Visited the systems integrator that equips airport information desks. It wants a penguin-shaped guide robot that drives up to travellers, answers on a chest touchscreen, shows a face on a head that turns and nods, points with two flippers and prints slips. The integrator writes the software and services the robots in the terminal, so the electronics must be reachable without undressing the robot. Volume is 60 a year at a middle price.

The site is indoors, with hard floors and ramps up to 5 degrees. The robot must turn on the spot in queue lanes 800 mm wide. It may be 1.7 m tall and weigh 60 kg.

Targets:
- Travel at 1 m/s, and stop from that within 0.5 m on a dry, level floor. Never drive down steps. Stand on a ramp with the power off.
- Head turns 40 degrees and nods 10 degrees each way. Flippers rise 50 degrees forward.
- Eight hours on a charge, from a 24 V supply.
- Travellers lean on things: 100 N down on the head, and 100 N from any side at 1 m height without toppling.
- No gap round the head that takes a finger. A caught flipper gives way at 15 N at its tip, and survives 100 N at the end of its travel.
- A stop button that cuts all motion. Staff can wheel a flat robot away.

It must fit:
- their 15.6 inch touch monitor, VESA 100, with its middle no higher than 1.1 m;
- 80 mm paper rolls, 80 mm across, changed from the front;
- their dock, with two sprung contacts 48 mm apart, 44 mm above the floor, 8 A.

We are a sheet-metal and machining shop that also assembles electronics. At this volume no hardened mould pays back, and everything is put together by hand at a bench.

## Design

**1. What the terminal does to the robot**

I plan for 50 kg, or 490 N. On a 5 degree ramp, 490 × sin 5° = 43 N pulls it downhill. A hand on the side of the head presses 100 N at 142 mm from the neck's axis, which is 14 N m. The robot draws about 82 W on average, 12 W of it for the released brakes.

**2. Turning in an 800 mm lane**

Two driven wheels on the middle axle, with a castor in each corner, let the base turn about its own centre. Its farthest point lies 336 mm out, so it needs 672 mm. With the axle 190 mm further back, two castors would do, but the toes would sweep a circle of 980 mm.

The price is six wheels on the floor. At the foot of a ramp a rigid middle wheel would hang 214 × 191 / 405 × tan 5° = 8.8 mm in the air. Each 165 mm hub motor therefore sits on a sprung, milled aluminium arm that lets it drop 13.3 mm. The spring's 161 N and the unit's own weight press each tyre down with 161 × 124 / 191 + 35 = 139 N.

Braking torque tries to lift the wheel, less so with a longer arm. The arm is 191 mm long and pivots over the front castors. At a friction of 0.5 both tyres then brake with about 111 N.

**3. Leaning travellers**

The battery lies on a 6 mm steel chassis plate to keep the weight low. With the castors trailing inward, their side support is only about 130 mm from the centre, or 490 × 0.13 = 64 N m at best. An acetal skid under each flank moves the tipping edge out to 268 mm. It hangs 9.5 mm above the floor, because a ramp's crest rises 8.9 mm there.

**4. A frame inside a loose skin**

Shells that carry the load would need thick laminate and much hand finishing. A welded frame would need straightening before the shoulders fit. I use four 20 mm slotted aluminium posts with bent 3 mm aluminium decks. Cross holes in the posts catch the screws' tips and set the heights of decks and shelves without measuring.

The skin is a front and a rear ABS shell, 3.8 mm thick after forming. The power, control and fuse boards stand on the rear face of a panel, behind a 220 × 330 mm service door. Wheel driver and converter are on its front face.

The monitor's middle is 1,000 mm up and leans back 12 degrees. The printer sits behind a hinged hatch below it, and its roll is laid on two rollers from the front.

**5. A nodding head without a finger trap**

A flat-bottomed head over the 178 mm neck rim would open 89 × sin 10° = 15 mm at the smallest nod allowed. Instead the underside is a sphere of 141 mm about the nod axis, up to 3 mm inside the rim. At 15 degrees the edge of the head's opening is about 6 mm from it.

A self-locking worm motor holds the nod without power. A leaning hand could strip it, so the head hangs on a slip clutch set to 3.5 N m and ends on a hardened pin. The hollow neck sleeve sees 14.2 N m / 841 mm³ = 17 MPa at its 26 mm waist.

**6. Flippers that let go**

Limiting the motor's current protects nobody when the power is off. Each flipper therefore drives through a slip clutch set to 4.5 N m, about 9 N at the tip. It can be pushed 90 degrees either way before a steel plate lands on a milled block. There, 100 N at the tip gives 50 N m / 28.5 mm = 1,750 N on 60 mm², or 29 MPa. A home switch lets it find its place again.

**7. Torque, needed against available**

| Axis | Needed | Available |
|---|---|---|
| Each wheel, on the ramp | 43 × 0.0825 / 2 = 1.8 N m | 4 rated, 10 peak |
| Both parking brakes | 43 × 0.0825 = 3.5 N m | 12 |
| Head turn, 3 kg at 0.1 m, to 60°/s in 0.2 s | 0.16 N m | 1, from a stepper and 4:1 gears |
| Head nod, 1.7 kg at 50 mm | 0.8 N m | 3 |
| Each flipper, 0.8 kg at 0.25 m | 2 N m | 3 |

**8. Power, stopping and seeing**

- A 24 V, 30 Ah pack feeds everything. The stop button opens two relays in series: motors die and the spring brakes close, while the computers stay on.
- A key switch, fused ahead of the main switch, releases the brakes for wheeling away.
- Eight drop sensors guard the castors, and a floor sensor looks ahead. A laser scanner, range sensors and a radar between the toes watch for people.
- Head cables run through the neck's 22 mm bore, and each flipper light's wire through its 7 mm shaft bore. Apart from those with USB, the sensors in the base and in each shell end on one small board, which a single lead leaves. Hub leads hang in a loop for the arm's travel.

**Making it, 60 times a year**

- Body shells, base covers, skirt and flipper covers: vacuum-formed ABS, then routed. Cheap tools suffice, but the sides need 3 to 4 degrees of draft.
- Head, hatch, service door, ribs and fittings: sintered PA12, which needs no tool and allows bosses inside.
- Decks, shelves and brackets: laser-cut 5052 aluminium, bent to a 3 mm inside radius.
- Chassis: laser-cut steel with drilled and tapped holes.
- Housings and sleeve: turned 6061. Shoulder shafts and the larger gears: 7075, with the gears hobbed.
- Bought: hub motors with brakes, gear motors, stepper, castors, battery, computers, screens, printer, sensors, bearings and switches.

**Putting it together and servicing it**

1. Bolt castors, arms and wheels to the chassis, then set the springs.
2. Erect the posts. Add shelves, computers, printer and equipment panel from the bottom up.
3. Build the shoulder and neck drives on the bench. Pin the shoulders to the posts and fit the screen and neck.
4. Set the clutches. Slide in the flippers, each held by one circlip, and build up the head.
5. Lay the harness.
6. Slide both halves of the base cover in round the frame. Fit the skirt, then the skids.
7. Fit the front shell, slide the battery in from behind, and fit the rear shell. Plug in its leads, test the stop circuit and close the door.

**Check against the brief**

- Electronics reachable on site: met only for the power, control and fuse boards. Wheel driver, converter, amplifier, router and computers are missed, since the rear shell must come off first. The panel must hinge out, free of the door's 100 mm standoffs, which would catch the shell, and the door must reach down to the computers. There the main switch, key switch, charging socket and a shell rib are now in the way; their new places, the leads' slack, the door's size and the shell's stiffness are still open.
- Price: not costed yet, to be done before release.
- Lane: met, 672 mm with the flippers hanging; raised, they sweep wider, so the software must lower them first. Height: met, 1,533 of 1,700 mm. Mass: about 50 kg, to be weighed.
- 1 m/s: met, 12.2 rad/s × 0.0825 m, and 150 W at 4 N m allows 37 rad/s. Standing on the ramp: met when dry, 12 against 3.5 N m at the brakes and 111 against 43 N at the tyres; damp, to be tested.
- Stopping: 50 / (2 × 111) = 0.23 m plus reaction time, to be tested. On a damp ramp it needs far more, so it halves its speed downhill.
- Steps: to be tested. It turns and reverses at 0.25 m/s, where only the drop sensors see the edge.
- Gestures: met, 45, 15 and 60 degrees for 40, 10 and 50.
- Eight hours: (720 − 35) / 82 = 8.4 h with a new pack, as the converter cuts out with 35 Wh left. The average draw is an estimate and ballast adds to it, so this is to be tested. A pack 5% down falls short, so a larger one is needed, which counts as ballast.
- 100 N on the head: the neck's waist sees 17 of 240 MPa, the yoke's floor about 220 × 22.5 / 72 = 69 of 160 MPa, and the nod's hardened stop pin 13.7 N m / 25 mm = 550 N, or 550 × 18.5 / 21.2 = 480 of some 1,500 MPa in bending, all sound. The nod motor's shaft bearing and the nylon shell are to be tested.
- 100 N at 1 m: missed. From behind it takes at most 490 × 0.168 = 82 N, from the front 94 N, and less once it leans. Sideways it takes a little over 100 N, with hardly any margin. A longer base would help, but leaves less room in the lane. Instead, skids must go under toes and heel too, and ballast on the chassis up to the allowed 60 kg; their reach and the lean have to be worked out for a clear margin on every side, and their height for a ramp's foot. Ballast lengthens the stop, to 60 / (2 × 111) = 0.27 m plus reaction time, and pulls harder down a damp ramp, so the wheel springs must be strengthened to match.
- Finger gap: about 6 mm at most. A small child's finger is to be tested.
- Flipper gives way: 9 N along its swing, and (4.5 + 2) / 0.48 = 13.5 N when its own weight resists too. This is met while the clutch slips below 5.2 N m, to be tested new and worn. 100 N at the stop: met for the block and the bearings. The block's 1,750 N reaches the outer shoulder bearing as 1,750 × 41.5 / 23 = 3.2 kN. Both bearings are therefore 6202, good for about 3.7 kN; the races of the slimmer 6902, good for about 2.2 kN, might dent. An outward pull puts 50 / 0.023 = 2.2 kN on each bearing, and also pulls on the hub's screws in the nylon, which is to be tested. What the 50 N m does to the shaft's flats and the hub's nylon dogs is still to be worked out.
- Stop button and wheeling away: provided, to be tested, except for raised flippers (below). Left on, the control board's 7 W drains the last 35 Wh in 5 hours, so it needs a cut-out too.
- Monitor: met for VESA 100 and height, 1,000 of 1,100 mm; its 358 × 208 mm outline is assumed, to be checked on theirs. Paper: met, 82 mm between the cheeks. Dock: contacts 48 mm apart, 44 mm up and fused at 10 A, but 12 mm inside the heel's rim; the buyer must say whether its springs reach.
- Contact bumper: there is none, so anyone the sensors miss is struck by 50 kg, or 60 kg with the ballast. A soft switching strip round the base must open the stop relays; its give, the speed near people and a way to dock without tripping it are to be settled, and it takes room in the lane.
- Still open: a raised flipper may sink when the power is cut, though the stop button must cut all motion. Each flipper motor needs a power-off brake.

None of these changes is in the model that follows. The robot can't be released among travellers until the bumper, the flipper brakes, the skids, the ballast and the stronger wheel springs are built in and tested.

design.py (build123d, millimetres) builds the pieces and their assembly, and ends with product, the parts list, where each made piece names the folder of its shop programs. Its other words: bodies: what moves as one, the first standing still; joins: how the copies of a body hold; joints: a tree, each at 0 in the pose drawn; stops: copies that meet at the end of a range; couples: gears, screws, belts and cables; rolls: how it runs on the floor; springs: their two ends; cables: drawn only; order: each copy with the way it comes from, and how far; show: about six seconds of the product at work; along: threaded on before the wire is fixed; yearly: how many are made in a year; spec: the ratings, loads, sizes and flows of such a product; drives: what moves each axis; tolerances: datums, sizes and fits that matter, by piece. Part 1 of 5:

FILE: design.py
"""Penguin-shaped airport guide robot: two hub motors, a turning and nodding head, two flippers."""

import functools
import math

from build123d import *


def sin(degrees):
    return math.sin(math.radians(degrees))


def cos(degrees):
    return math.cos(math.radians(degrees))


def tan(degrees):
    return math.tan(math.radians(degrees))


def pair(x, *rest):
    """A point and its mirror image across the centre plane."""
    return [(x, *rest), (-x, *rest)]


def four(x, y, *rest):
    """The corners of a centred rectangle."""
    return [*pair(x, -y, *rest), *pair(x, y, *rest)]


# ---------------------------------------------------------------- sizes of the skin

FRONT, REAR = -1, 1

# Body rows: height, half width, reach to the front, reach to the back, fullness (2 is an ellipse)
BODY = [(181, 174, 162, 162, 2.0), (225, 199, 181, 178, 2.25), (280, 225, 198, 192, 2.55), (380, 259, 217, 210, 2.7),
        (500, 279, 230, 222, 2.75), (620, 283, 235, 226, 2.8), (750, 277, 235, 224, 2.95), (880, 265, 229, 214, 3.2),
        (1000, 244, 216, 197, 3.5), (1100, 213, 196, 173, 3.5), (1165, 178, 165, 148, 2.9), (1205, 144, 134, 125, 2.4),
        (1232, 114, 109, 105, 2.15), (1250, 89, 89, 89, 2.0)]
BODY_LOW, BODY_TOP = BODY[0][0], BODY[-1][0]
SHELL_SHEET, SHELL_WALL = 6, 3.8  # before and after forming
SHELL_DRAFT = 3
SEAM = 0.5  # half the gap between front and rear shell
GLUE = 0.2  # bond line under bonded fittings

SCREEN_AT, SCREEN_TILT = (0, -160, 1000), 12
PICTURE = (345, 195, 4.5)  # opening for the 15.6 inch panel
RECESS = (354, 204, 8)  # floor of the recess, corner radius
RECESS_DRAFT = (22, 2, 28)  # sides, top, bottom
RECESS_ROUND, RECESS_FLOOR_ROUND = 10, 3

HATCH, HATCH_Z, HATCH_GAP = (170, 205, 5), 774, 1
PAPER_SLOT, PAPER_Z = (126, 4), 804
LOCK_Z, LOCK_D = 656, 13
MIC_Z, MIC_D = 1198, 14
SONAR_X, SONAR_Z, SONAR_D = (-205, -62, 62, 205), 543, 16
EMITTER_RISE, EMITTER_LOW_Z, EMITTER_D = 18, 400, 11
REAR_SONARS, DOCK_EYE_Z = pair(120, 340), 320
SLIT_TOP, SLIT_LOW, SLIT_HALF, SLIT_END = 295, 266, 174, 4.5
SHOULDER_HOLE = 50  # under the flippers

DOOR, DOOR_Z = (220, 330, 14), 725  # service door
STOP_Z, STOP_SEAT_D = 1085, 50
SPEAKER_X, SPEAKER_Z, GRILLE_D, GRILLE_PITCH = 62, 975, 5, 9
INLET, INLET_Z = (130, 46, 10), 385  # main switch, charging socket and brake release
REAR_BOSSES = {"lower": (125, 465), "upper": (55, 1146)}  # x each side, z
FRONT_BOSSES = {"lower": (155, 465), "upper": (132, 1146)}
BOSS_BORE = 10

# Base rim from the notch between the toes round to the heel: radius (0 runs straight), degrees turned or length
NOTCH_Y = -197
RIM = [(25, -57), (0, 37), (92, 57), (100, 55), (390, 26), (400, 11), (1400, 8), (110, 70)]
STRIP_LOW, STRIP_T, STRIP_W, STRIP_ROUND = 83, 10, 28, 3
BASE_SEAM_Y = 105  # cover and strip part here, so that each half draws off the standing frame
COVER_INSET, COVER_TOP, COVER_FLAT, COVER_FULL = 4, 179.2, (172, 161), 2.15
COVER_LOW = STRIP_LOW + STRIP_T + GLUE
COVER_OPENING = (222, 252, 24)  # passes the frame and the battery
SKIRT_INSET, SKIRT_LOW, SKIRT_GAP = 2, 31.8, 0.5
SKIRT_TUCK = 58  # from the rim to the floor
TOE_WINDOW, TOE_WINDOW_Z = (80, 32, 2), 63  # in the notch between the toes: width, height, thickness
TOE_EYE_D = 22  # behind it
BASE_SHEET, BASE_WALL, BASE_DRAFT = 4, 3.2, 4
COVER_PAST, SKIRT_PAST = 6, 20  # their forming tools reach so far past the rim

# The flipper's inner face from x and z below its tip: straight, radius, degrees turned inward
SHOULDER_AT, SHOULDER_RISE = (222, 0, 1085), 20
FLIPPER_ROOT, FLIPPER_BENDS, FLIPPER_TILT = (286, 570), [(42, 2100, 9), (6, 680, 23)], 13
# Flipper rows: height, crown over the flange, half chord
FLIPPER_CROWN = [(590, -15, 40), (604, 0, 41), (626, 12, 44), (672, 18, 51), (745, 18.5, 60), (840, 17.5, 68), (930, 14, 73), (1000, 11, 73),
                 (1075, 9.5, 67), (1118, 7.5, 62), (1143, 3.5, 59), (1158, -2, 57), (1176, -13, 55)]
FLIPPER_FALL, FLIPPER_FULL = 18, 2.2  # the section falls so much at the half chord
FLIPPER_FLANGE = 3.5  # the trim line lies where the crown would be this far under the flange
FLIPPER_SHEET, FLIPPER_WALL, FLIPPER_PLATE = 4, 2.2, 2.1  # the plate is 2 mm sheet and its bond line
GLOW_Z, GLOW_HALF, GLOW_W = (656, 735), 24, 9  # centre of the U's bend and end of its legs

# Head rows, from the nod axis: height, half width, reach to the front, reach to the back, fullness
HEAD_Z = 1368
HEAD = [(-130, 54.5, 54.5, 54.5, 2.0), (-122, 70.5, 70.5, 70.5, 2.0), (-113, 84, 84, 84, 2.0), (-92, 107, 107, 107, 2.1), (-66, 125, 122, 123, 2.5),
        (-35, 137, 127, 133, 2.7), (0, 142, 128, 137, 2.75), (34, 139, 126, 135, 2.7), (66, 131, 119, 127, 2.55), (96, 116, 106, 113, 2.35), (122, 96, 88, 93, 2.15),
        (140, 71, 65, 69, 2.05), (152.5, 41, 38, 40, 2.0), (158, 8, 7, 8, 2.0)]
HEAD_WALL, HEAD_SEAM = 2.5, 0.3
NECK_OPENING = 103  # at full nod its edge stays within 6 of the body's rim, too near for a finger
CREST_W, CREST_RISE, CREST_SLIM = 92, 7, 0.975
FACE_Z, FACE_Y = -7, -93
FACE, FACE_FULL = (101, 60), (4.2, 3.1)  # half width and height; fullness above and below
FACE_DRAFT, FACE_MASK, BEZEL_T = 9, (180, 110, 42), 2
GROOVE = [(98, 22), (112, 38), (128, 53), (150, 66)]  # seen from the front
GROOVE_W = 4.5
GROOVE_DEEP = 4  # a rib inside carries the wall round it
CAMERA_AT, CAMERA_TILT, LENS_D, LENS_RING = (0, -92, 108), 24, 27, 39
LENS_LONG, CAMERA_HOLES, WINDOW_T = 9, 38, 2
HEAD_SCREWS = pair(70, 88) + pair(78, -74)
CRADLE_SCREWS, CRADLE_Y = pair(38, 64) + pair(38, -76), -80
EAR_AT, EAR_TILT, EAR_D, EAR_DOME = (134, 0, -11), 6, 100, 9

ON_FLOOR = (Align.CENTER, Align.CENTER, Align.MIN)
HANGING = (Align.CENTER, Align.CENTER, Align.MAX)



PITCH = {3: 0.5, 4: 0.7, 5: 0.8, 6: 1}  # metric coarse
CORE = {3: 2.5, 4: 3.3, 5: 4.2, 6: 5}
CLEAR = {3: 3.4, 3.5: 3.8, 4: 4.5, 5: 5.5, 6: 6.6}
PILOT = {2.9: 2.3, 3.5: 2.7, 4.2: 3.3}  # thread-forming screws in nylon
STRIP_PILOT = 3.6  # for 4.2 in polycarbonate
CLINCH_HOLE, PILLAR_HOLE = 5.4, 4.2  # M4 clinch nut, M3 clinch standoff
SHEET = 3  # all aluminium brackets; bent to the same inside radius

# Running gear
CASTOR_H, CASTOR_D, CASTOR_TRAIL, CASTOR_HOLES, CASTOR_ROOM = 70, 50, 23, 48, 52
CASTORS = pair(150, -191) + pair(160, 214)  # in the corners of the base, as far out as they can swivel under the skirt
PLATE_T, PLATE_INSET = 6, 12
PLATE_TOP = CASTOR_H + PLATE_T
TRACK, WHEEL_D, WHEEL_W, AXLE_D, AXLE_FLAT = 360, 165, 46, 16, 14
AXLE_Z = WHEEL_D / 2
LEAD_NOTCH = (88, 24)  # in the chassis, under a hub motor's lead at full droop: inner end, width
ARM_X, ARM_W, ARM_H, ARM_TAIL = 135, 26, 17, 24
ARM_DROOP, ARM_BUMP = 4, 2.5  # degrees: the wheel drops 13.3 and rises 8.3; the foot of a 5 degree ramp asks a drop of 8.8
ARM_LOW = AXLE_Z + AXLE_FLAT / 2
PIVOT_Y, PIVOT_Z = CASTORS[0][1], ARM_LOW + 5  # over the front castors: the longer the arm, the less braking lifts its wheel
PIVOT_D, BUSH_D, BUSH_FLANGE, BUSH_LEAD = 10, 16, 3, 0.4
BLOCK, BLOCK_GAP, BLOCK_FLOOR, BLOCK_HOLES = (55, 40, 30), 32.4, 4, (43.7, 28)
CAP, CAP_HOLES, CAP_GAP, CAP_SEAT = (ARM_W, 44, 23), 30, 0.5, AXLE_D + 0.2
SPRING_Y, SPRING_D, SPRING_WIRE, SPRING_FITTED, SPRING_FREE, SPRING_COILS = -67, 20, 2.5, 50, 76, 12  # 161 N: 139 N on each tyre, 116 N at a ramp's foot
PAD_D, PAD_T = 24, 4
# An anti-tip skid under each flank, where the base is widest, meets the floor at a lean of 5 degrees. It clears the crest of a 5 degree ramp.
SKID_X, SKID_LOW, SKID_FOOT, SKID_STEM, SKID_BORE, SKID_WEB, WASHER_T = 238, 9.5, (64, 12), 30, 13, 8, 1.6
BATTERY, STRAP_W, STRAP_T, STRAP_FOOT, STRAP_HOOK = (168, 170, 128), 70, 2, 20, 14
STRAP_HALF = BATTERY[1] / 2 + 0.5
BATTERY_PAD, PAD_SQUEEZE = (60, 150, 6), 2
STRAP_H = BATTERY[2] + BATTERY_PAD[2] - PAD_SQUEEZE
STRAP_SCREWS = pair(20, 100)
STANDOFF_D, STANDOFF_L = 12, 100
COVER_SCREWS, SKIRT_SCREWS = four(52, 138), pair(75, -150) + pair(75, 190)
RIM_PAD_D, RIM_PAD_INSET, RIM_HOLE = 16, 20, CLEAR[5]  # the wide holes let the plastic rim grow on the steel
RIM_PADS = {FRONT: (65, 165, 275, 400, 540), REAR: (620, 730, 875)}  # along the rim from the notch, each side
DROP_SENSORS = pair(128, -245) + pair(201, -166) + pair(212, 204) + pair(116, 257)  # two at each castor: one toward the end of the base, one outboard
DROP_SENSOR, DROP_HOLES, DROP_VIEW = (32, 14, 12), 24, 16
TOE_SENSOR_Y, TOE_SENSOR = -161, (32, 14, 16)
CHASSIS_SENSORS = [*DROP_SENSORS, (0, TOE_SENSOR_Y)]
CONTACT_BLOCK, CONTACT_BLOCK_Y, CONTACT_X, CONTACT_Z, CONTACT_D, CONTACT_H = (80, 20, 37), 262, 24, 44, 18, 14
CONTACT_STEM, LUG_T, LUG_L = (7, CONTACT_BLOCK[1] + 0.3), 0.8, 14
LUG_Y = CONTACT_BLOCK_Y + CONTACT_BLOCK[1] / 2 - CONTACT_STEM[1]
CONTACT_CABLE_HOLE, CABLE_HOLE, YOKE_CABLE_HOLE, PANEL_CABLE_HOLE, SENSOR_CABLE_HOLE = (0, 220), 16, 19, 26, 8

# Frame
POST, POST_X, POST_Y, POST_L = 20, 95, 75, 1090  # 20 series profile, slot 6
SLOT_W, SLOT_LIP, SLOT_INSIDE, SLOT_DEEP = 6.2, 1.8, 11, 6.1
DATUM_HOLE = 5.2  # across a post's core: each frame screw's tip enters one, which sets its bracket's height
FACE_X_OUT, FACE_Y_OUT = POST_X + POST / 2, POST_Y + POST / 2
FLANGE_HOLE, FLANGE_H, DECK_HALF = 19, 33, POST_X - POST / 2 - 1  # above the deck's face
SHELF_Z, SHELF_WALL, SCANNER_Y, SCANNER_HOLES = (264.5, 311), 42, -143, 40
MIDDLE_DECK_Z, LOWER_DECK_Z, TOP_DECK_Z = 362, FRONT_BOSSES["lower"][1] - FLANGE_HOLE, FRONT_BOSSES["upper"][1] + FLANGE_HOLE + SHEET
COMPUTER, VESA = (130, 120, 42), 100
PRINTER_Z, PRINTER_Y, PRINTER_HOLES, PRINTER_SHELF = 681, -145, (90, 50), -192
ROLL_D, ROLL_Z, ROLLER_D, ROLLER_Y = 80, 729, 6, 17
SHELL_HOLE = 5.3  # for the shells' screws, with room for the decks' heights
MONITOR, MONITOR_BOX, MONITOR_GAP = (358, 208, 6), (220, 130, 20), 0.7
MONITOR_BACK = -SHELL_WALL - MONITOR_GAP - MONITOR[2] - MONITOR_BOX[2]
SCREEN_SCREW_Z, SHOULDER_SCREW_Z, PANEL_SCREW_Z = (950, 990), (1035, 1085), (540, 900)
SHOULDER_PIN_Z, SHOULDER_PIN = (1020, 1110), (4, 18)  # spring pins in jig-drilled holes set a shoulder's tilt to 0.13 degrees, 1 mm at the flipper's tip
POWER_BOARD, CONTROL_BOARD, BOARD_T, BOARD_HOLES, PILLAR = (170, 100), (130, 100), 1.6, (120, 90), 12
POWER_BOARD_Z, CONTROL_BOARD_Z = 660, 785
FUSE_BOARD, FUSE_BOARD_HOLES, FUSE_BOARD_AT = (36, 124), (26, 60), (85, 797)
SENSOR_BOARD, SENSOR_BOARD_HOLES, RIB_BOSS = (84, 44), (76, 36), 6
BASE_BOARD_Y, RIB_BOARD_Y = -128, {FRONT: -190, REAR: 182}
PANEL_UNITS = {"Wheel driver": ((0, 655), (150, 97, 31), (100, 70)), "Converter": ((-40, 762), (74, 74, 32), (50, 0)),
               "Amplifier": ((44, 762), (60, 70, 20), (40, 0)), "Router": ((0, 845), (100, 60, 25), (70, 0))}  # centre, size, holes
DOOR_SCREWS = pair(76, 580) + pair(76, 872)
FAN, FAN_HOLES, FANS, FAN_Y = (60, 60, 15), 50, pair(34, 825), 205
SPEAKER, SPEAKER_HOLES, SPEAKER_Y = 66, 53, 174
STOP_Y, INLET_Y, INLET_T, SWITCH_X, SOCKET_X, RELEASE_X = 186, 200, 2, -42, 0, 42
DEVICE_HOLE, DEVICE_NOTCH = 22.3, (3.2, 13)  # 22 mm control devices, IEC 60947-5-1; the notch's width and reach from the centre
HINGE_Y, HINGE_Z, HINGE_PIN, HATCH_OPEN = -220, HATCH_Z + HATCH[1] / 2 - 20, 4, 124
LOCK_PAD_Y, LOCK_HOLES, TONGUE_Y, TONGUE_L, TONGUE_T, TONGUE_PLAY = -223, 24, -215.5, 38, 2, 0.9
SEAM_TAB, SEAM_TAB_Z = (20, 14, 24), {FRONT: (400, 760), REAR: (580, 940)}  # bonded length, overlap, height

# Shoulder, along its shaft from the flipper's inner face; 6202 bearings
SHOULDER = Plane(SHOULDER_AT, (0, 1, 0), (cos(SHOULDER_RISE), 0, sin(SHOULDER_RISE)))
SHOULDERS = [Rot(0, 0, turn) * SHOULDER.location for turn in (0, 180)]
FLIPPER_RANGE = (-10, 60)
SHOULDER_MODULE, SHOULDER_TEETH, SHOULDER_PINION = 1.5, 44, 20
SHOULDER_CENTRES = SHOULDER_MODULE * (SHOULDER_TEETH + SHOULDER_PINION) / 2
BRACKET_OUT, BRACKET_UP, BRACKET_DOWN = -42, 42, -74
BRACKET_IN = BRACKET_OUT - SHEET
GEAR_W, GEAR_OUT, SET_SCREW_AT, HOUSING_END = 8, -17, -35, -76
CLUTCH_BORE, CLUTCH_FLAT, CLUTCH_D, CLUTCH_PLATE_T, LINING_T = 20, 8.5, 40, 2, 1  # M20 x 1
DISC_SPRING, CLUTCH_NUT = (20.4, 1, 2), (32, 6)  # DIN 2093 C 40 as fitted: bore, thickness, height; KM4
CLUTCH_SLIP, NOD_SLIP = 4.5, 3.5  # N m, set by the nuts
STOP_PLATE_T, STOP_PLATE_R, FLAG_SWITCH_X = 6, 37, 32
STOP_BLOCK, STOP_BLOCK_Y, STOP_BLOCK_HOLES, STOP_LUG = (56, 11, 8), -28.5, 44, (12, 15.5)  # the lug's width and height
STOP_PIN_D, PIN_GRIP, PIN_PLAY = 6, 0.02, 0.5
STOP_PIN_L = {"Neck": 24, "Nod": 28}
SHOULDER_BEARING, HOUSING_BOLTS, MOTOR_BOLTS = (15, 35, 11, 21.7), 49, 28
HUB_D, HUB_FLANGE, HUB_SEAT, HUB_BOLTS, WIRE_BORE = 46, 40, -2.5, 31, 7
DOG_W, DOG_ROOT, HUB_PLAY = 8, 12.5, 0.15  # four dogs of the hub lie in notches of the shaft's flange, and carry the torque

# Neck; 6807 bearings, NEMA 17 stepper
TURN_RANGE, NOD_RANGE = 45, 15
NECK_MODULE, NECK_TEETH, NECK_PINION = 1, 96, 24
NECK_CENTRES = NECK_MODULE * (NECK_TEETH + NECK_PINION) / 2
NECK_BEARING, NECK_HOUSING_H, NECK_BOLTS, NECK_PIN_R = (35, 47, 7, 40.2), 43, 63, 41
NECK_LOW = TOP_DECK_Z - SHEET
NECK_GEAR_Z, SLEEVE_LOW, SLEEVE_BORE, SLEEVE_BOLTS = NECK_LOW - 19, NECK_LOW - 4, 22, (28.5, 30)
WAIST_D, WAIST = 26, (59, 79)  # of the sleeve, where the head's opening swings past it
STEPPER_L, STEPPER_HOLES, DECK_CABLE = 48, 31, (NECK_CENTRES, 56)
HOME_SENSOR, HOME_HOLES, HOME_Y = (14, 24, 8), 16, 62  # it senses through its top face; at the neck it hangs under the deck, 2 over the flag
FLAG_T, FLAG_RADII, FLAG_ANGLES, FLAG_SCREW_R, FLAG_SCREW_ANGLES = 1, (21, 70), (90, 146), 35, (102, 134)
YOKE_LOW, YOKE_HALF, YOKE_Y, CRADLE_HALF = -46, 40, 24, 57
WORM_HOLES = [(y, z) for y in (-13, 35) for z in (-15, 15)]
NOD_BEARING, NOD_BOLTS, CUP_BOLTS, CUP_L = (8, 22, 7, 12.5), 28, 34, 16
NOD_DISC_D, NOD_DISC_BOLTS, NOD_STOP_R, NOD_STOP, NOD_PIN_FLANGE = 64, 53, 25, NOD_RANGE + 0.5, (31, 7)
DISPLAY, DISPLAY_HOLES = (184, 114, 10), 60
BACKLASH = 0.25  # of a pair; takes 0.3 of error in the centres of laser-cut holes
# Only a bearing's outer ring is pressed. The slow shafts slide in by hand (g6), so no fitting force crosses the balls.
SEAT_GRIP, NOD_SEAT_GRIP, SHAFT_PLAY = 0.02, 0.012, 0.012  # N7; M7 for the small nod bearing
MOTOR_SHAFT, STEPPER_SHAFT, HOUSING_FLANGE, SHAFT_FLANGE = 8, 5, 6, 4
PINION_HUB, NECK_PINION_HUB = 9, 8  # radii

# Sockets on the boards, from each board's middle
POWER_PLUGS = {"battery": (-32, -40), "dock": (1, -41), "socket": (19, -41), "wheels": (40, -40),
               "switch": (-44, 41), "converter": (-29, 41), "stop": (-8, 41), "link": (15, 41), "control": (40, 41),
               "release": (-78, 28), "driver": (-78, 6), "left brake": (-78, -12), "right brake": (-78, -24)}
FUSE_PLUGS = {name: (-10, y) for name, y in (("router", 54), ("face", 42), ("monitor", 18), ("printer", 6), ("amplifier", -6), ("feed", -18),
                                             ("dialogue", -42), ("navigation", -54))}
CONTROL_PLUGS = {"supply": (-38, -42), "wheels": (-14, -42), "computer": (2, -42), "link": (20, -42), "toes": (36, -42), "heel": (47, -42),
                 "left": (-42, 42), "right": (-18, 42), "nod": (6, 42), "turn": (27, 42), "home": (45, 42), "left home": (-58, 26), "right home": (-58, 15),
                 "left light": (35, -20), "right light": (46, -20), "base": (58, -26), "front": (58, -12), "rear": (58, 2), "left fan": (58, 14), "right fan": (58, 24)}
SENSOR_PLUGS, TRUNK_PLUG = [(x, y) for y in (-16, 16) for x in (-24, -8, 8, 24)], (-36, 0)


# ---------------------------------------------------------------- lofted surfaces

def between(rows, z):
    """The sizes at height z, on a smooth curve through the rows."""
    k = max(0, min(sum(r[0] <= z for r in rows) - 1, len(rows) - 2))

    def rate(j, i):
        return (rows[j + 1][i] - rows[j][i]) / (rows[j + 1][0] - rows[j][0])

    def slope(j, i):
        if j in (0, len(rows) - 1):
            near, far = (0, 1) if j == 0 else (j - 1, j - 2)
            return rate(near, i) + (rate(near, i) - rate(far, i)) / 3
        below, above = rows[j][0] - rows[j - 1][0], rows[j + 1][0] - rows[j][0]
        return (rate(j - 1, i) * above + rate(j, i) * below) / (below + above)

    h = rows[k + 1][0] - rows[k][0]
    t = (z - rows[k][0]) / h
    return [(1 + 2 * t) * (1 - t) ** 2 * rows[k][i] + t * (1 - t) ** 2 * h * slope(k, i)
            + t * t * (3 - 2 * t) * rows[k + 1][i] + t * t * (t - 1) * h * slope(k + 1, i) for i in range(1, len(rows[0]))]


def full_ellipse(angle, n):
    """A point on the unit outline of fullness n."""
    r = (abs(cos(angle)) ** n + abs(sin(angle)) ** n) ** (-1 / n)
    return r * cos(angle), r * sin(angle)


def normal(surface, z, t):
    return (surface(z, t + 0.05) - surface(z, t - 0.05)).cross(surface(z + 0.05, t) - surface(z - 0.05, t)).normalized()


def under(surface, z, t, depth):
    """The point at height z that lies this deep under a surface."""
    foot = z
    for _ in range(4 if depth else 0):
        foot = z + depth * normal(surface, foot, t).Z
    p = surface(foot, t) - normal(surface, foot, t) * depth
    return Vector(p.X, p.Y, z)


def spline(points, closed=False):
    p = [Vector(q) for q in points]
    ends = [((p[k + 1] - p[k - 1]) * 8 - p[k + 2] + p[k - 2]) / 12 for k in (0, -1)] if closed else None
    return Edge.make_spline(p, ends, periodic=closed, parameters=list(range(len(p) + closed)), scale=False)


def heights(low, high, count):
    """Loft stations, closer together toward both ends."""
    return [low + (high - low) * (0.4 * k / count + 0.3 * (1 - cos(180 * k / count))) for k in range(count + 1)]


def arc_of(radius, start, end):
    return Edge.make_three_point_arc(*[(radius * cos(a), radius * sin(a)) for a in (start, (start + end) / 2, end)])


def closed_by(edge, *corners):
    """A wire: the edge, then straight lines through the corners back to its start."""
    points = [edge @ 1, *corners, edge @ 0]
    return Wire([edge, *(Edge.make_line(a, b) for a, b in zip(points, points[1:]))])


# ---------------------------------------------------------------- body shells

SCREEN = Plane(SCREEN_AT, (1, 0, 0), (0, -cos(SCREEN_TILT), sin(SCREEN_TILT)))


def body_surface(side):
    def surface(z, angle):
        half, front, back, n = between(BODY, z)
        u, v = full_ellipse(angle, n)
        reach = (back if side == REAR else front) * v
        return Vector(side * (half - tan(SHELL_DRAFT) * reach) * u, side * (reach + SEAM), z)
    return surface


def on_body(side, x, z):
    """The plane that touches a shell's skin at x and z; its normal points outward."""
    surface, low, high = body_surface(side), 0, 180
    for _ in range(30):
        angle = (low + high) / 2
        low, high = (angle, high) if side * surface(z, angle).X > side * x else (low, angle)
    out = normal(surface, z, angle)
    return Plane(surface(z, angle), Vector(0, 0, 1).cross(out), out)


def body_arc(side, z, depth):
    points = [under(body_surface(side), z, angle, depth) for angle in range(0, 181, 10)]
    for end in (0, -1):
        points[end] = Vector(points[end].X, side * SEAM, z)
    return spline(points)


@functools.cache
def body_half(side, depth, low=BODY_LOW, high=BODY_TOP, count=30):
    """All that lies deeper than depth under one shell's skin."""
    return Solid.make_loft([closed_by(body_arc(side, z, depth)) for z in heights(low, high, count)])


def body_layer(side, outer, inner, low=BODY_LOW, high=BODY_TOP, count=30):
    """The layer between two depths under one shell's skin."""
    sections = []
    for z in heights(low, high, count):
        a, b = body_arc(side, z, outer), body_arc(side, z, inner)
        sections.append(Wire([a, Edge.make_line(a @ 1, b @ 1), b, Edge.make_line(b @ 0, a @ 0)]))
    return Solid.make_loft(sections)


def facing(side, z=0, x=0, y=0):
    """A sketch plane that looks out through the front or the back."""
    return Plane((x, side * y, z), (-side, 0, 0), (0, side, 0))


def recess(grow):
    """The drafted pocket for the chest screen, grown all round."""
    width, height, radius = RECESS
    sections = []
    for rise in (-grow, 90):
        side, top, bottom = (grow / cos(a) + rise * tan(a) for a in RECESS_DRAFT)
        outline = RectangleRounded(width + 2 * side, height + top + bottom, radius + grow + max(rise, 0) / 10)
        sections.append((SCREEN.offset(rise) * Pos(0, (top - bottom) / 2) * outline).wire())
    pocket = Solid.make_loft(sections)
    return pocket.fillet(RECESS_FLOOR_ROUND + grow, pocket.faces().sort_by(Axis(SCREEN_AT, SCREEN.z_dir))[0].edges())


def recessed(solid, grow, radius):
    """The solid less the screen's pocket, with the pocket's mouth rounded."""
    cut = solid - recess(grow)
    skin = max((f for f in cut.faces() if f.inner_wires()), key=lambda f: f.area)
    return cut.fillet(radius, skin.inner_wires()[0].edges())


def front_room(low, high):
    """The room inside the front shell, which reaches past the seam: the shape of its forming tool."""
    return recessed(shell_room(FRONT, low, high), SHELL_WALL, RECESS_ROUND - SHELL_WALL)


def shell_room(side, low, high):
    sections = []
    for z in heights(low, high, 30):
        arc = body_arc(side, z, SHELL_WALL)
        sections.append(closed_by(arc, *(end + Vector(math.copysign(0.8, end.X), -15 * side, 0) for end in (arc @ 1, arc @ 0))))
    return Solid.make_loft(sections)


@functools.cache
def formed_shell(side):
    """A body shell as it comes off the forming tool."""
    if side == REAR:
        return body_layer(REAR, 0, SHELL_WALL)
    return recessed(body_half(FRONT, 0), 0, RECESS_ROUND) - front_room(BODY_LOW - 6, BODY_TOP + 4)


def slit_outline():
    """The scanner's slit: a straight upper lip over a shallow smile."""
    end = SLIT_TOP - SLIT_END
    radius = (SLIT_HALF ** 2 + (end - SLIT_END - SLIT_LOW) ** 2) / (2 * (end - SLIT_END - SLIT_LOW))
    with BuildSketch(mode=Mode.PRIVATE) as slit:
        with Locations((0, SLIT_LOW + radius)):
            Circle(radius)
        with Locations((0, SLIT_TOP - 50)):
            Rectangle(4 * SLIT_HALF, 100, mode=Mode.INTERSECT)
        fillet(slit.vertices(), SLIT_END)
    return slit.sketch


def front_openings():
    """What the router cuts out of the front shell, seen from the front."""
    with BuildSketch(mode=Mode.PRIVATE) as openings:
        with Locations((0, SCREEN.offset(-SHELL_WALL / 2).origin.Z)):
            RectangleRounded(PICTURE[0], PICTURE[1] * cos(SCREEN_TILT), PICTURE[2])
        with Locations((0, HATCH_Z + HATCH_GAP / 2)):  # the gap is wider at the hinge
            RectangleRounded(HATCH[0] + 2 * HATCH_GAP, HATCH[1] + 3 * HATCH_GAP, HATCH[2] + HATCH_GAP)
        with Locations((0, LOCK_Z)):
            Circle(LOCK_D / 2 + 0.5)
        add(slit_outline())
    return openings.sketch


def rear_openings():
    with BuildSketch(mode=Mode.PRIVATE) as openings:
        with Locations((0, DOOR_Z)):
            RectangleRounded(DOOR[0] + 2, DOOR[1] + 2, DOOR[2] + 1)
        with Locations((0, STOP_Z)):
            Circle(STOP_SEAT_D / 2 + 0.5)
        with Locations((0, INLET_Z)):
            RectangleRounded(INLET[0] + 1, INLET[1] + 1, INLET[2] + 0.5)
        with Locations(*[p for x, z in REAR_BOSSES.values() for p in pair(x, z)]):
            Circle(BOSS_BORE / 2)
    return openings.sketch


def grille_planes():
    """A centre hole and two rings of holes over each speaker."""
    rings = [(ring * GRILLE_PITCH, 360 * k / max(6 * ring, 1)) for ring in range(3) for k in range(max(6 * ring, 1))]
    return [on_body(REAR, s * SPEAKER_X + r * cos(a), SPEAKER_Z + r * sin(a)) for s in (-1, 1) for r, a in rings]


def sonar_planes():
    return [on_body(FRONT, x, SONAR_Z) for x in SONAR_X]


def emitter_planes():
    return [*(on_body(FRONT, x, SONAR_Z + EMITTER_RISE) for x in SONAR_X), on_body(FRONT, 0, EMITTER_LOW_Z)]


def rear_drillings():
    """Plane and diameter of the holes for the two rear range sensors and the dock receiver."""
    return [*((on_body(REAR, *at), SONAR_D + 0.1) for at in REAR_SONARS), (on_body(REAR, 0, DOCK_EYE_Z), EMITTER_D + 0.1)]


def front_drillings():
    """Plane and diameter of each hole that is drilled square to the front shell's skin."""
    holes = [(p, SONAR_D) for p in sonar_planes()] + [(p, EMITTER_D) for p in emitter_planes()] + [(on_body(FRONT, 0, MIC_Z), MIC_D)]
    return [(p, d + 0.1) for p, d in holes]


def make_front_shell():
    blank = formed_shell(FRONT)
    with BuildPart() as shell:
        add(blank)
        with BuildSketch(facing(FRONT, y=100)):
            add(front_openings())
        extrude(amount=150, mode=Mode.SUBTRACT)
        for plane, d in front_drillings():
            with Locations(plane):
                Cylinder(d / 2, 20, mode=Mode.SUBTRACT)
        with Locations(*SHOULDERS):
            Cylinder(SHOULDER_HOLE / 2, 50, mode=Mode.SUBTRACT)
    return shell.part


def make_rear_shell():
    with BuildPart() as shell:
        add(formed_shell(REAR))
        with BuildSketch(facing(REAR, y=100)):
            add(rear_openings())
        extrude(amount=150, mode=Mode.SUBTRACT)
        with Locations(*grille_planes()):
            Cylinder(GRILLE_D / 2, 20, mode=Mode.SUBTRACT)
        for plane, d in rear_drillings():
            with Locations(plane):
                Cylinder(d / 2, 20, mode=Mode.SUBTRACT)
        with Locations(*SHOULDERS):
            Cylinder(SHOULDER_HOLE / 2, 50, mode=Mode.SUBTRACT)
    return shell.part


# ---------------------------------------------------------------- base cover, light strip and skirt

@functools.cache
def rim(inset=0):
    """The base's outline with its two toes: tangent arcs, inset all round."""
    point, heading, edges = Vector(0, NOTCH_Y + inset, 0), 0, []
    for radius, turn in [*RIM, (None, None)]:
        if radius == 0:
            edges.append(Edge.make_line(point, point := point + Vector(cos(heading), sin(heading), 0) * turn))
            continue
        if radius is None:  # the heel closes the half outline on the centre line
            turn, signed = 180 - heading, point.X / sin(heading)
        else:
            signed = math.copysign(radius, turn) - inset
        centre = point + Vector(-sin(heading), cos(heading), 0) * signed
        mid, end = (centre + Vector(sin(heading + turn * f), -cos(heading + turn * f), 0) * signed for f in (0.5, 1))
        edges.append(Edge.make_three_point_arc(point, mid, end))
        point, heading = end, heading + turn
    return Wire([*edges, *(e.mirror(Plane.YZ) for e in edges)]), Wire(edges)


def rim_face(inset=0):
    face = Face(rim(inset)[0])
    return face if face.normal_at().Z > 0 else -face


def rim_points(inset):
    """Points round the rim from the notch, close together at the toes."""
    half = rim(inset)[1]
    right = [half @ (0.3 * k / 24 + 0.7 * (k / 24) ** 2) for k in range(25)]
    return right + [Vector(-p.X, p.Y, 0) for p in right[-2:0:-1]]


def rim_pads(*sides):
    half = rim(RIM_PAD_INSET)[1]
    return [p for side in sides for run in RIM_PADS[side] for at in [half @ (run / half.length)] for p in pair(round(at.X), round(at.Y))]


def base_half(side):
    """All that lies before or behind the base's seam, in plan."""
    with BuildSketch(mode=Mode.PRIVATE) as half:
        with Locations((0, BASE_SEAM_Y + side * (200 + SEAM))):
            Rectangle(600, 400)
    return half.sketch


def rim_band(side, outer, inner):
    return ((rim_face(outer) - rim_face(inner)) & base_half(side)).face()


def dome(edge, flat, rim_z, flat_z, fullness, depth, past=0):
    """A drafted dome from the points of an edge to those of a flat, this deep under its skin, carried past the rim."""
    way, count = math.copysign(1, flat_z - rim_z), len(edge)

    def point(i, angle):
        out, up = full_ellipse(angle, fullness)
        a, b, rise = edge[i % count], flat[i % count], abs(flat_z - rim_z)
        p = b + (a - b - a.normalized() * (rise * up * tan(BASE_DRAFT))) * out
        return Vector(p.X, p.Y, rim_z + way * rise * up)

    def inside(i, angle):
        across, along = point(i + 1, angle) - point(i - 1, angle), point(i, angle + 0.05) - point(i, angle - 0.05)
        p = point(i, angle) - across.cross(along).normalized() * (way * depth)
        return Vector(p.X, p.Y, {0: rim_z, 90: flat_z - way * depth}.get(angle, p.Z))

    rings = [[inside(i, angle) for i in range(count)] for angle in range(0, 91, 9)]
    if past:
        rings[0] = [p + p.normalized().project_to_plane(Plane.XY) * (past * tan(BASE_DRAFT)) - Vector(0, 0, way * past) for p in rings[0]]
    return Solid.make_loft([Wire([spline(ring, closed=True)]) for ring in rings])


def cover_dome(depth, past=0):
    edge = rim_points(COVER_INSET)
    flat = [p / math.hypot(p.X / COVER_FLAT[0], p.Y / COVER_FLAT[1]) for p in edge]
    return dome(edge, flat, COVER_LOW, COVER_TOP, COVER_FULL, depth, past)


def skirt_dome(depth, past=0):
    return dome(rim_points(SKIRT_INSET), rim_points(SKIRT_TUCK), STRIP_LOW - SKIRT_GAP, SKIRT_LOW, 2, depth, past)


@functools.cache
def formed_cover():
    return cover_dome(0) - cover_dome(BASE_WALL, COVER_PAST)


@functools.cache
def formed_skirt():
    return skirt_dome(0) - skirt_dome(BASE_WALL, SKIRT_PAST)


def strip_half(side):
    """Carries the cover's rim, and stands on the chassis by its pads."""
    band = rim_band(side, 0, STRIP_W)
    with BuildPart() as strip:
        extrude(band, amount=STRIP_T, dir=(0, 0, 1))
        fillet(strip.edges().group_by(Axis.Z)[-1], STRIP_ROUND)
        with Locations(*rim_pads(side)):
            Hole(STRIP_PILOT / 2)
    return strip.part


def make_light_strip():
    return strip_half(FRONT)


def make_heel_strip():
    return strip_half(REAR)


def make_rim_pad():
    with BuildPart() as pad:
        Cylinder(RIM_PAD_D / 2, STRIP_LOW - PLATE_TOP, align=ON_FLOOR)
        Hole(RIM_HOLE / 2)
    return pad.part


def make_toe_window():
    """Lies on the skirt in the notch between the toes; the toe sensor's radar looks through it."""
    width, height, thick = TOE_WINDOW
    with BuildPart() as window:
        with BuildSketch(facing(FRONT, TOE_WINDOW_Z, y=-NOTCH_Y - 40)):
            RectangleRounded(width, height, 3)
        extrude(amount=100)
        add(skirt_dome(-GLUE - thick), mode=Mode.INTERSECT)
        add(skirt_dome(-GLUE), mode=Mode.SUBTRACT)
    return window.part


# ---------------------------------------------------------------- flippers (drawn for the side at +x)

FLIPPER_VIEW = Plane((0, 0, 0), (0, 1, 0), (cos(FLIPPER_TILT), 0, sin(FLIPPER_TILT)))  # square to the flipper as a whole


def flipper_back(run, rise=0, y=0):
    """The point this far up along the flipper's inner face and this far out from it, and the face's lean there."""
    (x, z), lean = FLIPPER_ROOT, 0
    for straight, radius, angle in FLIPPER_BENDS:
        step = min(run, straight)
        turn = min(angle, math.degrees((run - step) / radius))
        x -= step * sin(lean) + radius * (cos(lean) - cos(lean + turn))
        z += step * cos(lean) + radius * (sin(lean + turn) - sin(lean))
        run, lean = max(run - step - radius * math.radians(turn), 0), lean + turn
    return Vector(x + rise * cos(lean), y, z + rise * sin(lean)), lean


def flipper_at(z, rise=0, y=0):
    """The same, at a given height."""
    run = z - FLIPPER_ROOT[1]
    for _ in range(12):
        run += z - flipper_back(run, rise)[0].Z
    return flipper_back(run, rise, y)


def flipper_rise(z, y):
    crown, half = between(FLIPPER_CROWN, z)
    return crown - FLIPPER_FALL * (abs(y) / half) ** FLIPPER_FULL


def flipper_skin(z, y):
    flange, lean = flipper_at(z, FLIPPER_PLATE + FLIPPER_WALL)
    return Vector(flange.X + flipper_rise(z, y) / cos(lean), y, z)


def in_view(z):
    """Where a height of the flipper lies in its side view."""
    return FLIPPER_VIEW.to_local_coords(flipper_at(z, FLIPPER_PLATE)[0]).Y


@functools.cache
def flipper_bed(rise, half=95):
    """All that lies inboard of the flipper's inner face, raised by rise."""
    run, edges = 0, []
    for straight, radius, angle in FLIPPER_BENDS:
        a, b, c, d = (flipper_back(run + s, rise, -half)[0] for s in (0, *(straight + radius * math.radians(angle) * f for f in (0, 0.5, 1))))
        edges += [Edge.make_line(a, b), Edge.make_three_point_arc(b, c, d)]
        run += straight + radius * math.radians(angle)
    corners = [edges[-1] @ 1, (100, -half, (edges[-1] @ 1).Z), (100, -half, FLIPPER_ROOT[1]), edges[0] @ 0]
    return Solid.extrude(Face(Wire([*edges, *(Edge.make_line(p, q) for p, q in zip(corners, corners[1:]))])), (0, 2 * half, 0))


@functools.cache
def flipper_lens(depth):
    """All that lies deeper than depth under the flipper's crowned skin."""
    low, high, sections = FLIPPER_CROWN[0][0], FLIPPER_CROWN[-1][0], []
    for z in heights(low, high, 36):
        half = 1.25 * between(FLIPPER_CROWN, z)[1]
        sections.append(closed_by(spline([under(flipper_skin, z, half * k / 8, depth) for k in range(-8, 9)]), (105, half - 3, z), (105, 3 - half, z)))
    return Solid.make_loft(sections)


@functools.cache
def flipper_outline():
    """The trim line of both halves, in the side view."""
    def end(inside, outside):
        for _ in range(30):
            z = (inside + outside) / 2
            inside, outside = (z, outside) if flipper_rise(z, 0) > -FLIPPER_FLANGE else (inside, z)
        return z

    low, high = end(800, FLIPPER_CROWN[0][0]), end(800, FLIPPER_CROWN[-1][0])
    stations = [low + (high - low) * (1 - cos(180 * k / 24)) / 2 for k in range(1, 24)]
    side = [(between(FLIPPER_CROWN, z)[1] * ((flipper_rise(z, 0) + FLIPPER_FLANGE) / FLIPPER_FALL) ** (1 / FLIPPER_FULL), in_view(z)) for z in stations]
    return Face(Wire([spline([(0, in_view(low)), *side, (0, in_view(high)), *((-y, z) for y, z in side[::-1])], closed=True)]))


def glow_outline(grow=0):
    """The U of the light near the flipper's tip, in the side view."""
    bend, end = map(in_view, GLOW_Z)
    outer, inner = GLOW_HALF + GLOW_W / 2 + grow, GLOW_HALF - GLOW_W / 2 - grow
    with BuildSketch(mode=Mode.PRIVATE) as glow:
        with BuildLine():
            for radius in (outer, inner):
                ThreePointArc((-radius, bend), (0, bend - radius), (radius, bend))
                for s in (1, -1):
                    Line((s * radius, bend), (s * radius, end))
            for s in (1, -1):
                ThreePointArc((s * outer, end), (s * GLOW_HALF, end + (outer - inner) / 2), (s * inner, end))
        make_face()
    return glow.sketch


def sideways(sketch):
    """A prism through the flipper, from a sketch in its side view."""
    return extrude(FLIPPER_VIEW.offset(380) * sketch, amount=130, dir=FLIPPER_VIEW.z_dir, mode=Mode.PRIVATE)


def make_flipper_cover():
    with BuildPart() as cover:
        add(flipper_lens(0))
        add(flipper_bed(FLIPPER_PLATE + FLIPPER_WALL))
        add(sideways(flipper_outline()), mode=Mode.INTERSECT)
        add(flipper_bed(FLIPPER_PLATE), mode=Mode.SUBTRACT)
        add(flipper_lens(FLIPPER_WALL), mode=Mode.SUBTRACT)
        add(sideways(glow_outline()), mode=Mode.SUBTRACT)
    return cover.part


def make_flipper_light():
    with BuildPart() as light:
        add(sideways(glow_outline(-0.4)))
        add(flipper_lens(-0.6), mode=Mode.INTERSECT)
        add(flipper_bed(FLIPPER_PLATE), mode=Mode.SUBTRACT)
    return light.part


# ---------------------------------------------------------------- head shells (origin on the nod axis)

CAMERA = Plane(CAMERA_AT, (1, 0, 0), (0, -cos(CAMERA_TILT), sin(CAMERA_TILT)))
EAR = Plane(EAR_AT, (0, 1, 0), (cos(EAR_TILT), 0, -sin(EAR_TILT)))
EARS = [EAR.location, Rot(0, 0, 180) * EAR.location]


@functools.cache
def head_solid(depth, slim=1, rise=0):
    """All that lies deeper than depth under the head's skin; slimmed and raised, it gives the crest."""
    sections = []
    for k, (z, half, front, back, n) in enumerate(HEAD):
        below, above = HEAD[max(k - 1, 0)], HEAD[min(k + 1, len(HEAD) - 1)]
        lean = math.degrees(math.atan2(below[1] - above[1], above[0] - below[0]))
        inward, points = depth * cos(lean), []
        for angle in range(7, 367, 15):
            u, v = full_ellipse(angle + 0.5, n)
            points.append(((half - inward) * u, ((back if v > 0 else front) - inward) * v * slim, z - depth * sin(lean) + rise))
        sections.append(Wire([spline(points, closed=True)]))
    return Solid.make_loft(sections)


def face_outline(grow):
    points = [full_ellipse(angle, FACE_FULL[sin(angle) < 0]) for angle in range(-90, 270, 10)]
    return Face(Wire([spline([((FACE[0] + grow) * u, (FACE[1] + grow) * v) for u, v in points], closed=True)]))


def face_recess(grow, start):
    """The drafted pocket for the face, grown all round, from this far in front of its floor."""
    floor = facing(FRONT, FACE_Z, y=-FACE_Y)
    return Solid.make_loft([(floor.offset(rise) * face_outline(grow + rise * tan(FACE_DRAFT))).outer_wire() for rise in (start, 45)])


@functools.cache
def head_blank():
    """The whole head as one hollow shell with its crest, ear seats and neck opening."""
    with BuildPart(mode=Mode.PRIVATE) as head:
        add(head_solid(0, CREST_SLIM, CREST_RISE))
        with Locations((0, 0, 30)):
            Box(CREST_W, 300, 150, align=ON_FLOOR, mode=Mode.INTERSECT)
        add(head_solid(0))
        with BuildPart(mode=Mode.SUBTRACT):
            add(head_solid(HEAD_WALL))
            with Locations((0, 0, HEAD[0][0])):
                Cylinder(NECK_OPENING / 2, 10)
            with Locations(*[ear * Pos(0, 0, -9) for ear in EARS]):
                Cylinder(EAR_D / 2 + 4.5, 30, align=ON_FLOOR, mode=Mode.SUBTRACT)
        with Locations(*[ear * Pos(0, 0, -6) for ear in EARS]):
            Cylinder(EAR_D / 2 + 1.5, 30, align=ON_FLOOR, mode=Mode.SUBTRACT)
            Cylinder(EAR_D / 2 - 7.7, 12, mode=Mode.SUBTRACT)
    return head.part


def head_half(side):
    blank = head_blank()
    return blank & Solid.make_box(400, 200, 400, Plane((-200, HEAD_SEAM if side == REAR else -200 - HEAD_SEAM, -200)))


def post_to_wall(side, points, d, start, room):
    """Bosses that run from a plane across the robot out to a shell, trimmed to the given room."""
    bosses = [Solid.make_cylinder(d / 2, 260, Plane((x, side * start, z), z_dir=(0, side, 0))) for x, z in points]
    return [solid for boss in bosses for solid in (boss & room).solids()]


def groove_strips(width, depth, end):
    """Along the groove from each upper corner of the face toward the ear: all above this depth, as far back as this y."""
    curve = Edge.make_spline(GROOVE)
    edges = [[curve @ (k / 6) + (curve % (k / 6)).rotate(Axis.Z, 90) * (s * width / 2) for k in range(7)] for s in (1, -1)]
    strip = Face(Wire([a := spline(edges[0]), Edge.make_line(a @ 1, edges[1][-1]), b := spline(edges[1][::-1]), Edge.make_line(b @ 1, a @ 0)]))
    prism = Solid.extrude(facing(FRONT, y=-end) * strip, (0, -150, 0))
    return [solid for one in (prism, prism.mirror(Plane.YZ)) for solid in (one - head_solid(depth)).solids()]


def make_head_front():
    half, room = head_half(FRONT), head_solid(HEAD_WALL - 0.8)
    with BuildPart() as shell:
        add(half)
        add(face_recess(BEZEL_T + GLUE + HEAD_WALL, -HEAD_WALL) & room)
        add(post_to_wall(FRONT, HEAD_SCREWS, 10, 0, room))
        add(post_to_wall(FRONT, CRADLE_SCREWS, 9, -CRADLE_Y, room))
        add(Solid.make_cylinder(LENS_RING / 2 + 4.5, 30, CAMERA.offset(-LENS_LONG)) & room)
        add([rib & room for rib in groove_strips(GROOVE_W + 2 * HEAD_WALL, GROOVE_DEEP + HEAD_WALL, -HEAD_SEAM)])
        add(face_recess(BEZEL_T + GLUE, 0), mode=Mode.SUBTRACT)
        add(groove_strips(GROOVE_W, GROOVE_DEEP, HEAD_WALL), mode=Mode.SUBTRACT)
        with BuildSketch(facing(FRONT, FACE_Z, y=-FACE_Y + 1)):
            RectangleRounded(*FACE_MASK)
        extrude(amount=-HEAD_WALL - 2, mode=Mode.SUBTRACT)
        with Locations(CAMERA):
            Cone(LENS_D / 2 + 0.3, LENS_RING - LENS_D / 2, 14, align=ON_FLOOR, mode=Mode.SUBTRACT)
            Cylinder(LENS_D / 2 + 0.3, 2 * LENS_LONG + 2, mode=Mode.SUBTRACT)
        with Locations(*[CAMERA * Pos(x, 0, -LENS_LONG) for x in (-CAMERA_HOLES / 2, CAMERA_HOLES / 2)]):
            Cylinder(PILOT[2.9] / 2, 9, align=ON_FLOOR, mode=Mode.SUBTRACT)
        with Locations(*[facing(FRONT, z, x) for x, z in HEAD_SCREWS], *[facing(FRONT, z, x, -CRADLE_Y) for x, z in CRADLE_SCREWS]):
            Cylinder(PILOT[3.5] / 2, 12, align=ON_FLOOR, mode=Mode.SUBTRACT)
    return shell.part


def make_head_rear():
    half = head_half(REAR)
    with BuildPart() as shell:
        add(half)
        add(post_to_wall(REAR, HEAD_SCREWS, 12, 0, head_solid(HEAD_WALL - 0.8)))
        with Locations(*[facing(REAR, z, x, 3) for x, z in HEAD_SCREWS]):
            Cylinder(4, 150, align=ON_FLOOR, mode=Mode.SUBTRACT)
            Cylinder(2, 8, mode=Mode.SUBTRACT)
    return shell.part


def make_face_window():
    with BuildPart() as window:
        extrude(face_outline(BEZEL_T - 0.2), amount=WINDOW_T, dir=(0, 0, 1))
    return window.part


def make_face_bezel():
    """Lines the face's pocket and holds the window down."""
    with BuildPart() as bezel:
        add(face_recess(BEZEL_T, WINDOW_T))
        add(head_solid(0.5), mode=Mode.INTERSECT)
        add(face_recess(0, 0), mode=Mode.SUBTRACT)
    return bezel.part

def make_ear_cap():
    """A shallow dome whose groove is caught between the two head shells."""
    r = EAR_D / 2
    with BuildPart() as cap:
        with BuildSketch(Plane.XZ):
            with BuildLine():
                RadiusArc((0, EAR_DOME), (r, 0), (r * r + EAR_DOME ** 2) / (2 * EAR_DOME))
                Polyline((r, 0), (r, -5.85), (r - 8, -5.85), (r - 8, -9.15), (r - 4, -9.15), (r - 4, -11.2), (r - 10.5, -11.2), (r - 10.5, 0.5))
                RadiusArc((r - 10.5, 0.5), (0, EAR_DOME - 2.5), -r * r / (2 * EAR_DOME))
                Line((0, EAR_DOME - 2.5), (0, EAR_DOME))
            make_face()
        revolve(axis=Axis.Z)
    return cap.part


# ---------------------------------------------------------------- features that many pieces share

def ring_of(diameter, count, start=0):
    """Points on a bolt circle."""
    return [(diameter / 2 * cos(start + 360 * k / count), diameter / 2 * sin(start + 360 * k / count)) for k in range(count)]


def tapped(d, depth):
    """A blind tapped hole, down from each location: thread, run-out and drill point."""
    bottom, r = depth + 3 * PITCH[d], CORE[d] / 2
    section = Face(Wire.make_polygon([(0, 0, 0), (d / 2, 0, 0), (d / 2, 0, -depth), (r, 0, -depth), (r, 0, -bottom), (0, 0, -bottom - r / tan(59))]))
    add(Solid.revolve(section, 360, Axis.Z), mode=Mode.SUBTRACT)


def round_holes(d, points):
    with Locations(*points):
        Circle(d / 2, mode=Mode.SUBTRACT)


def chamfered(profile):
    """Corners (radius, z) of a turned section; a third number chamfers that corner."""
    out = []
    for k, (r, z, *size) in enumerate(profile):
        ways = [(Vector(*q[:2]) - Vector(r, z)).normalized() for q in (profile[k - 1], profile[(k + 1) % len(profile)])]
        out += [(round(r + w.X * size[0], 3), round(z + w.Y * size[0], 3)) for w in ways] if size else [(r, z)]
    return out


def turned(profile):
    """Revolves a section about z."""
    with BuildSketch(Plane.XZ, mode=Mode.PRIVATE) as section:
        Polygon(*chamfered(profile), align=None)
    revolve(section.sketch, Axis.Z)


def square_bend(corner, a, b, length, t=SHEET):
    """A square bend with its inside corner at the point given, whose legs run along a and b."""
    a, b = Vector(a), Vector(b)
    centre, along = Vector(corner) + (a + b) * t, a.cross(b)
    arcs = [Edge.make_three_point_arc(centre - a * r, centre - (a + b).normalized() * r, centre - b * r) for r in (t, 2 * t)]
    ends = [Edge.make_line(arcs[0] @ k, arcs[1] @ k) for k in (0, 1)]
    add(Solid.extrude(Face(Wire(arcs + ends)).moved(Location(-along * length / 2)), along * length))


def gear_outline(module, teeth):
    """Involute spur teeth of 20 degrees, one of them on +x."""
    pitch = module * teeth / 2
    base, tip, root = pitch * cos(20), pitch + module, pitch - 1.25 * module

    def half_angle(r):
        roll = math.acos(min(base / r, 1))
        return math.degrees((math.pi * module - BACKLASH) / (4 * pitch) + tan(20) - math.radians(20) - math.tan(roll) + roll)

    def at(r, angle):
        return Vector(r * cos(angle), r * sin(angle))

    radii, edges = [root + (tip - root) * k / 4 for k in range(5)], []
    for k in range(teeth):
        mid, step = 360 * k / teeth, 360 / teeth
        up, down = ([at(r, mid + s * half_angle(r)) for r in radii] for s in (-1, 1))
        edges += [Edge.make_spline(up), Edge.make_three_point_arc(up[-1], at(tip, mid), down[-1]), Edge.make_spline(down[::-1]),
                  Edge.make_three_point_arc(down[0], at(root, mid + step / 2), at(root, mid + step - half_angle(root)))]
    return Face(Wire(edges))


def cut_teeth(module, teeth, low):
    """Cuts the gaps out of a turned blank whose rim begins at low."""
    outside = Face(Wire.make_circle(module * teeth), [gear_outline(module, teeth).outer_wire()])
    extrude(Plane.XY.offset(low) * outside, amount=GEAR_W, dir=(0, 0, 1), mode=Mode.SUBTRACT)


def set_screw_hole(d, z):
    with Locations(Plane.YZ.shift_origin((0, 0, z))):
        Cylinder(d / 2, 16, align=ON_FLOOR, mode=Mode.SUBTRACT)


def round_corners(sketch, points, radius):
    fillet([v for v in sketch.vertices() if any(math.dist((v.X, v.Y), p) < 0.01 for p in points)], radius)


# ---------------------------------------------------------------- chassis and running gear

def castor_holes():
    return [(x + u, y + v) for x, y in CASTORS for u, v in four(CASTOR_HOLES / 2, CASTOR_HOLES / 2)]


def block_holes():
    return [(s * ARM_X + u, PIVOT_Y + v) for s in (1, -1) for u, v in four(BLOCK_HOLES[0] / 2, BLOCK_HOLES[1] / 2)]


def drop_holes():
    return [(x + s * DROP_HOLES / 2, y) for x, y in CHASSIS_SENSORS for s in (1, -1)]


def sensor_board_holes(y):
    return [(u, y + v) for u, v in four(SENSOR_BOARD_HOLES[0] / 2, SENSOR_BOARD_HOLES[1] / 2)]


def make_chassis_plate():
    with BuildPart() as plate:
        with BuildSketch():
            add(rim_face(PLATE_INSET))
            with BuildSketch(mode=Mode.SUBTRACT) as windows:
                with Locations(*pair(TRACK / 2, 0)):
                    Rectangle(WHEEL_W + 9, WHEEL_D + 7)
                with Locations(*pair(ARM_X, 0)):
                    Rectangle(ARM_W + 20, CAP[1] + 10)
                with Locations(*pair((LEAD_NOTCH[0] + ARM_X) / 2, 0)):
                    Rectangle(ARM_X - LEAD_NOTCH[0], LEAD_NOTCH[1])
                with Locations((0, -STRAP_HALF - 2 * STRAP_T - 0.3)):  # takes the battery strap's hook
                    Rectangle(STRAP_W + 10, STRAP_HOOK + 2 * STRAP_T + 3, align=(Align.CENTER, Align.MIN))
                fillet(windows.vertices(), 4)
            round_holes(6, castor_holes() + pair(SKID_X, 0))
            round_holes(5, block_holes() + STRAP_SCREWS)
            round_holes(4, SKIRT_SCREWS)
            round_holes(CLEAR[6], pair(ARM_X, SPRING_Y))
            round_holes(CLEAR[5], four(POST_X, POST_Y))
            round_holes(CLEAR[4], COVER_SCREWS + pair(CONTACT_X / 2, CONTACT_BLOCK_Y))
            round_holes(CLEAR[3], drop_holes())
            round_holes(CABLE_HOLE, [CONTACT_CABLE_HOLE])
            round_holes(SENSOR_CABLE_HOLE, CHASSIS_SENSORS)
            round_holes(RIM_HOLE, rim_pads(FRONT, REAR))
            round_holes(PILLAR_HOLE, sensor_board_holes(BASE_BOARD_Y))
        extrude(amount=PLATE_T)
    return plate.part


def swing_arm_outline():
    """From the side, about the pivot: x runs back along the arm."""
    nose, tail = ARM_LOW + ARM_H - PIVOT_Z, ARM_TAIL - PIVOT_Y
    with BuildSketch(mode=Mode.PRIVATE) as side:
        Circle(nose)
        with Locations((0, nose)):
            Rectangle(tail, ARM_H, align=(Align.MIN, Align.MAX))
        fillet([v for v in side.vertices() if nose / 2 < v.X < nose], 10)
    return side.sketch


ARM_UNDERSIDE = Plane((0, ARM_LOW - PIVOT_Z, 0), (1, 0, 0), (0, -1, 0))
ARM_SLOT, PIVOT_SCREW_X = (16, 11), 22


def make_swing_arm():
    with BuildPart() as arm:
        extrude(swing_arm_outline(), amount=ARM_W / 2, both=True)
        Hole(BUSH_D / 2)
        chamfer([e for e in arm.edges().filter_by(GeomType.CIRCLE) if abs(e.radius - BUSH_D / 2) < 0.01], BUSH_LEAD)
        with BuildSketch(ARM_UNDERSIDE):
            with Locations((SPRING_Y - PIVOT_Y, 0)):
                SlotOverall(*ARM_SLOT)
            with Locations(*[(s * CAP_HOLES / 2 - PIVOT_Y, 0) for s in (1, -1)]):
                Circle(3)
        extrude(amount=-ARM_H, mode=Mode.SUBTRACT)
    return arm.part


def make_axle_cap():
    with BuildPart() as cap:
        Box(*CAP, align=HANGING)
        Box(CAP[0], CAP_SEAT, AXLE_FLAT - CAP_GAP, align=HANGING, mode=Mode.SUBTRACT)
        with Locations((0, CAP_HOLES / 2), (0, -CAP_HOLES / 2)):
            Hole(CLEAR[6] / 2)
    return cap.part


def make_pivot_block():
    with BuildPart() as block:
        Box(*BLOCK, align=ON_FLOOR)
        with Locations((0, 0, BLOCK_FLOOR)):
            Box(BLOCK_GAP, BLOCK[1], BLOCK[2], align=ON_FLOOR, mode=Mode.SUBTRACT)
        with GridLocations(*BLOCK_HOLES, 2, 2):
            Hole(CLEAR[5] / 2)
        with Locations(Plane.YZ.shift_origin((0, 0, PIVOT_Z - PLATE_TOP)).offset(BLOCK[0] / 2)):
            CounterSinkHole(PIVOT_D / 2, PIVOT_D / 2 + 0.3, counter_sink_angle=90)
        with Locations((PIVOT_SCREW_X, 0, BLOCK[2])):
            Cylinder(2, PIVOT_Z - PLATE_TOP - 8, align=HANGING, mode=Mode.SUBTRACT)
    return block.part


SPRING_THREAD, STANDOFF_THREAD, CONTACT_THREAD = 13, 10, 11
SPRING_SEAT = ARM_LOW + ARM_H + SPRING_FITTED - PLATE_TOP
BUMP_STOP = round(ARM_LOW + ARM_H - PLATE_TOP + (SPRING_Y - PIVOT_Y + 5) * tan(ARM_BUMP), 1)
SPRING_POST = [(0, 0), (5, 0, 0.4), (5, BUMP_STOP), (7, BUMP_STOP, 0.4), (7, SPRING_SEAT), (11.5, SPRING_SEAT, 0.4), (11.5, SPRING_SEAT + 4, 0.8), (0, SPRING_SEAT + 4)]
STANDOFF = [(0, 0), (STANDOFF_D / 2, 0, 0.5), (STANDOFF_D / 2, STANDOFF_L, 0.5), (0, STANDOFF_L)]
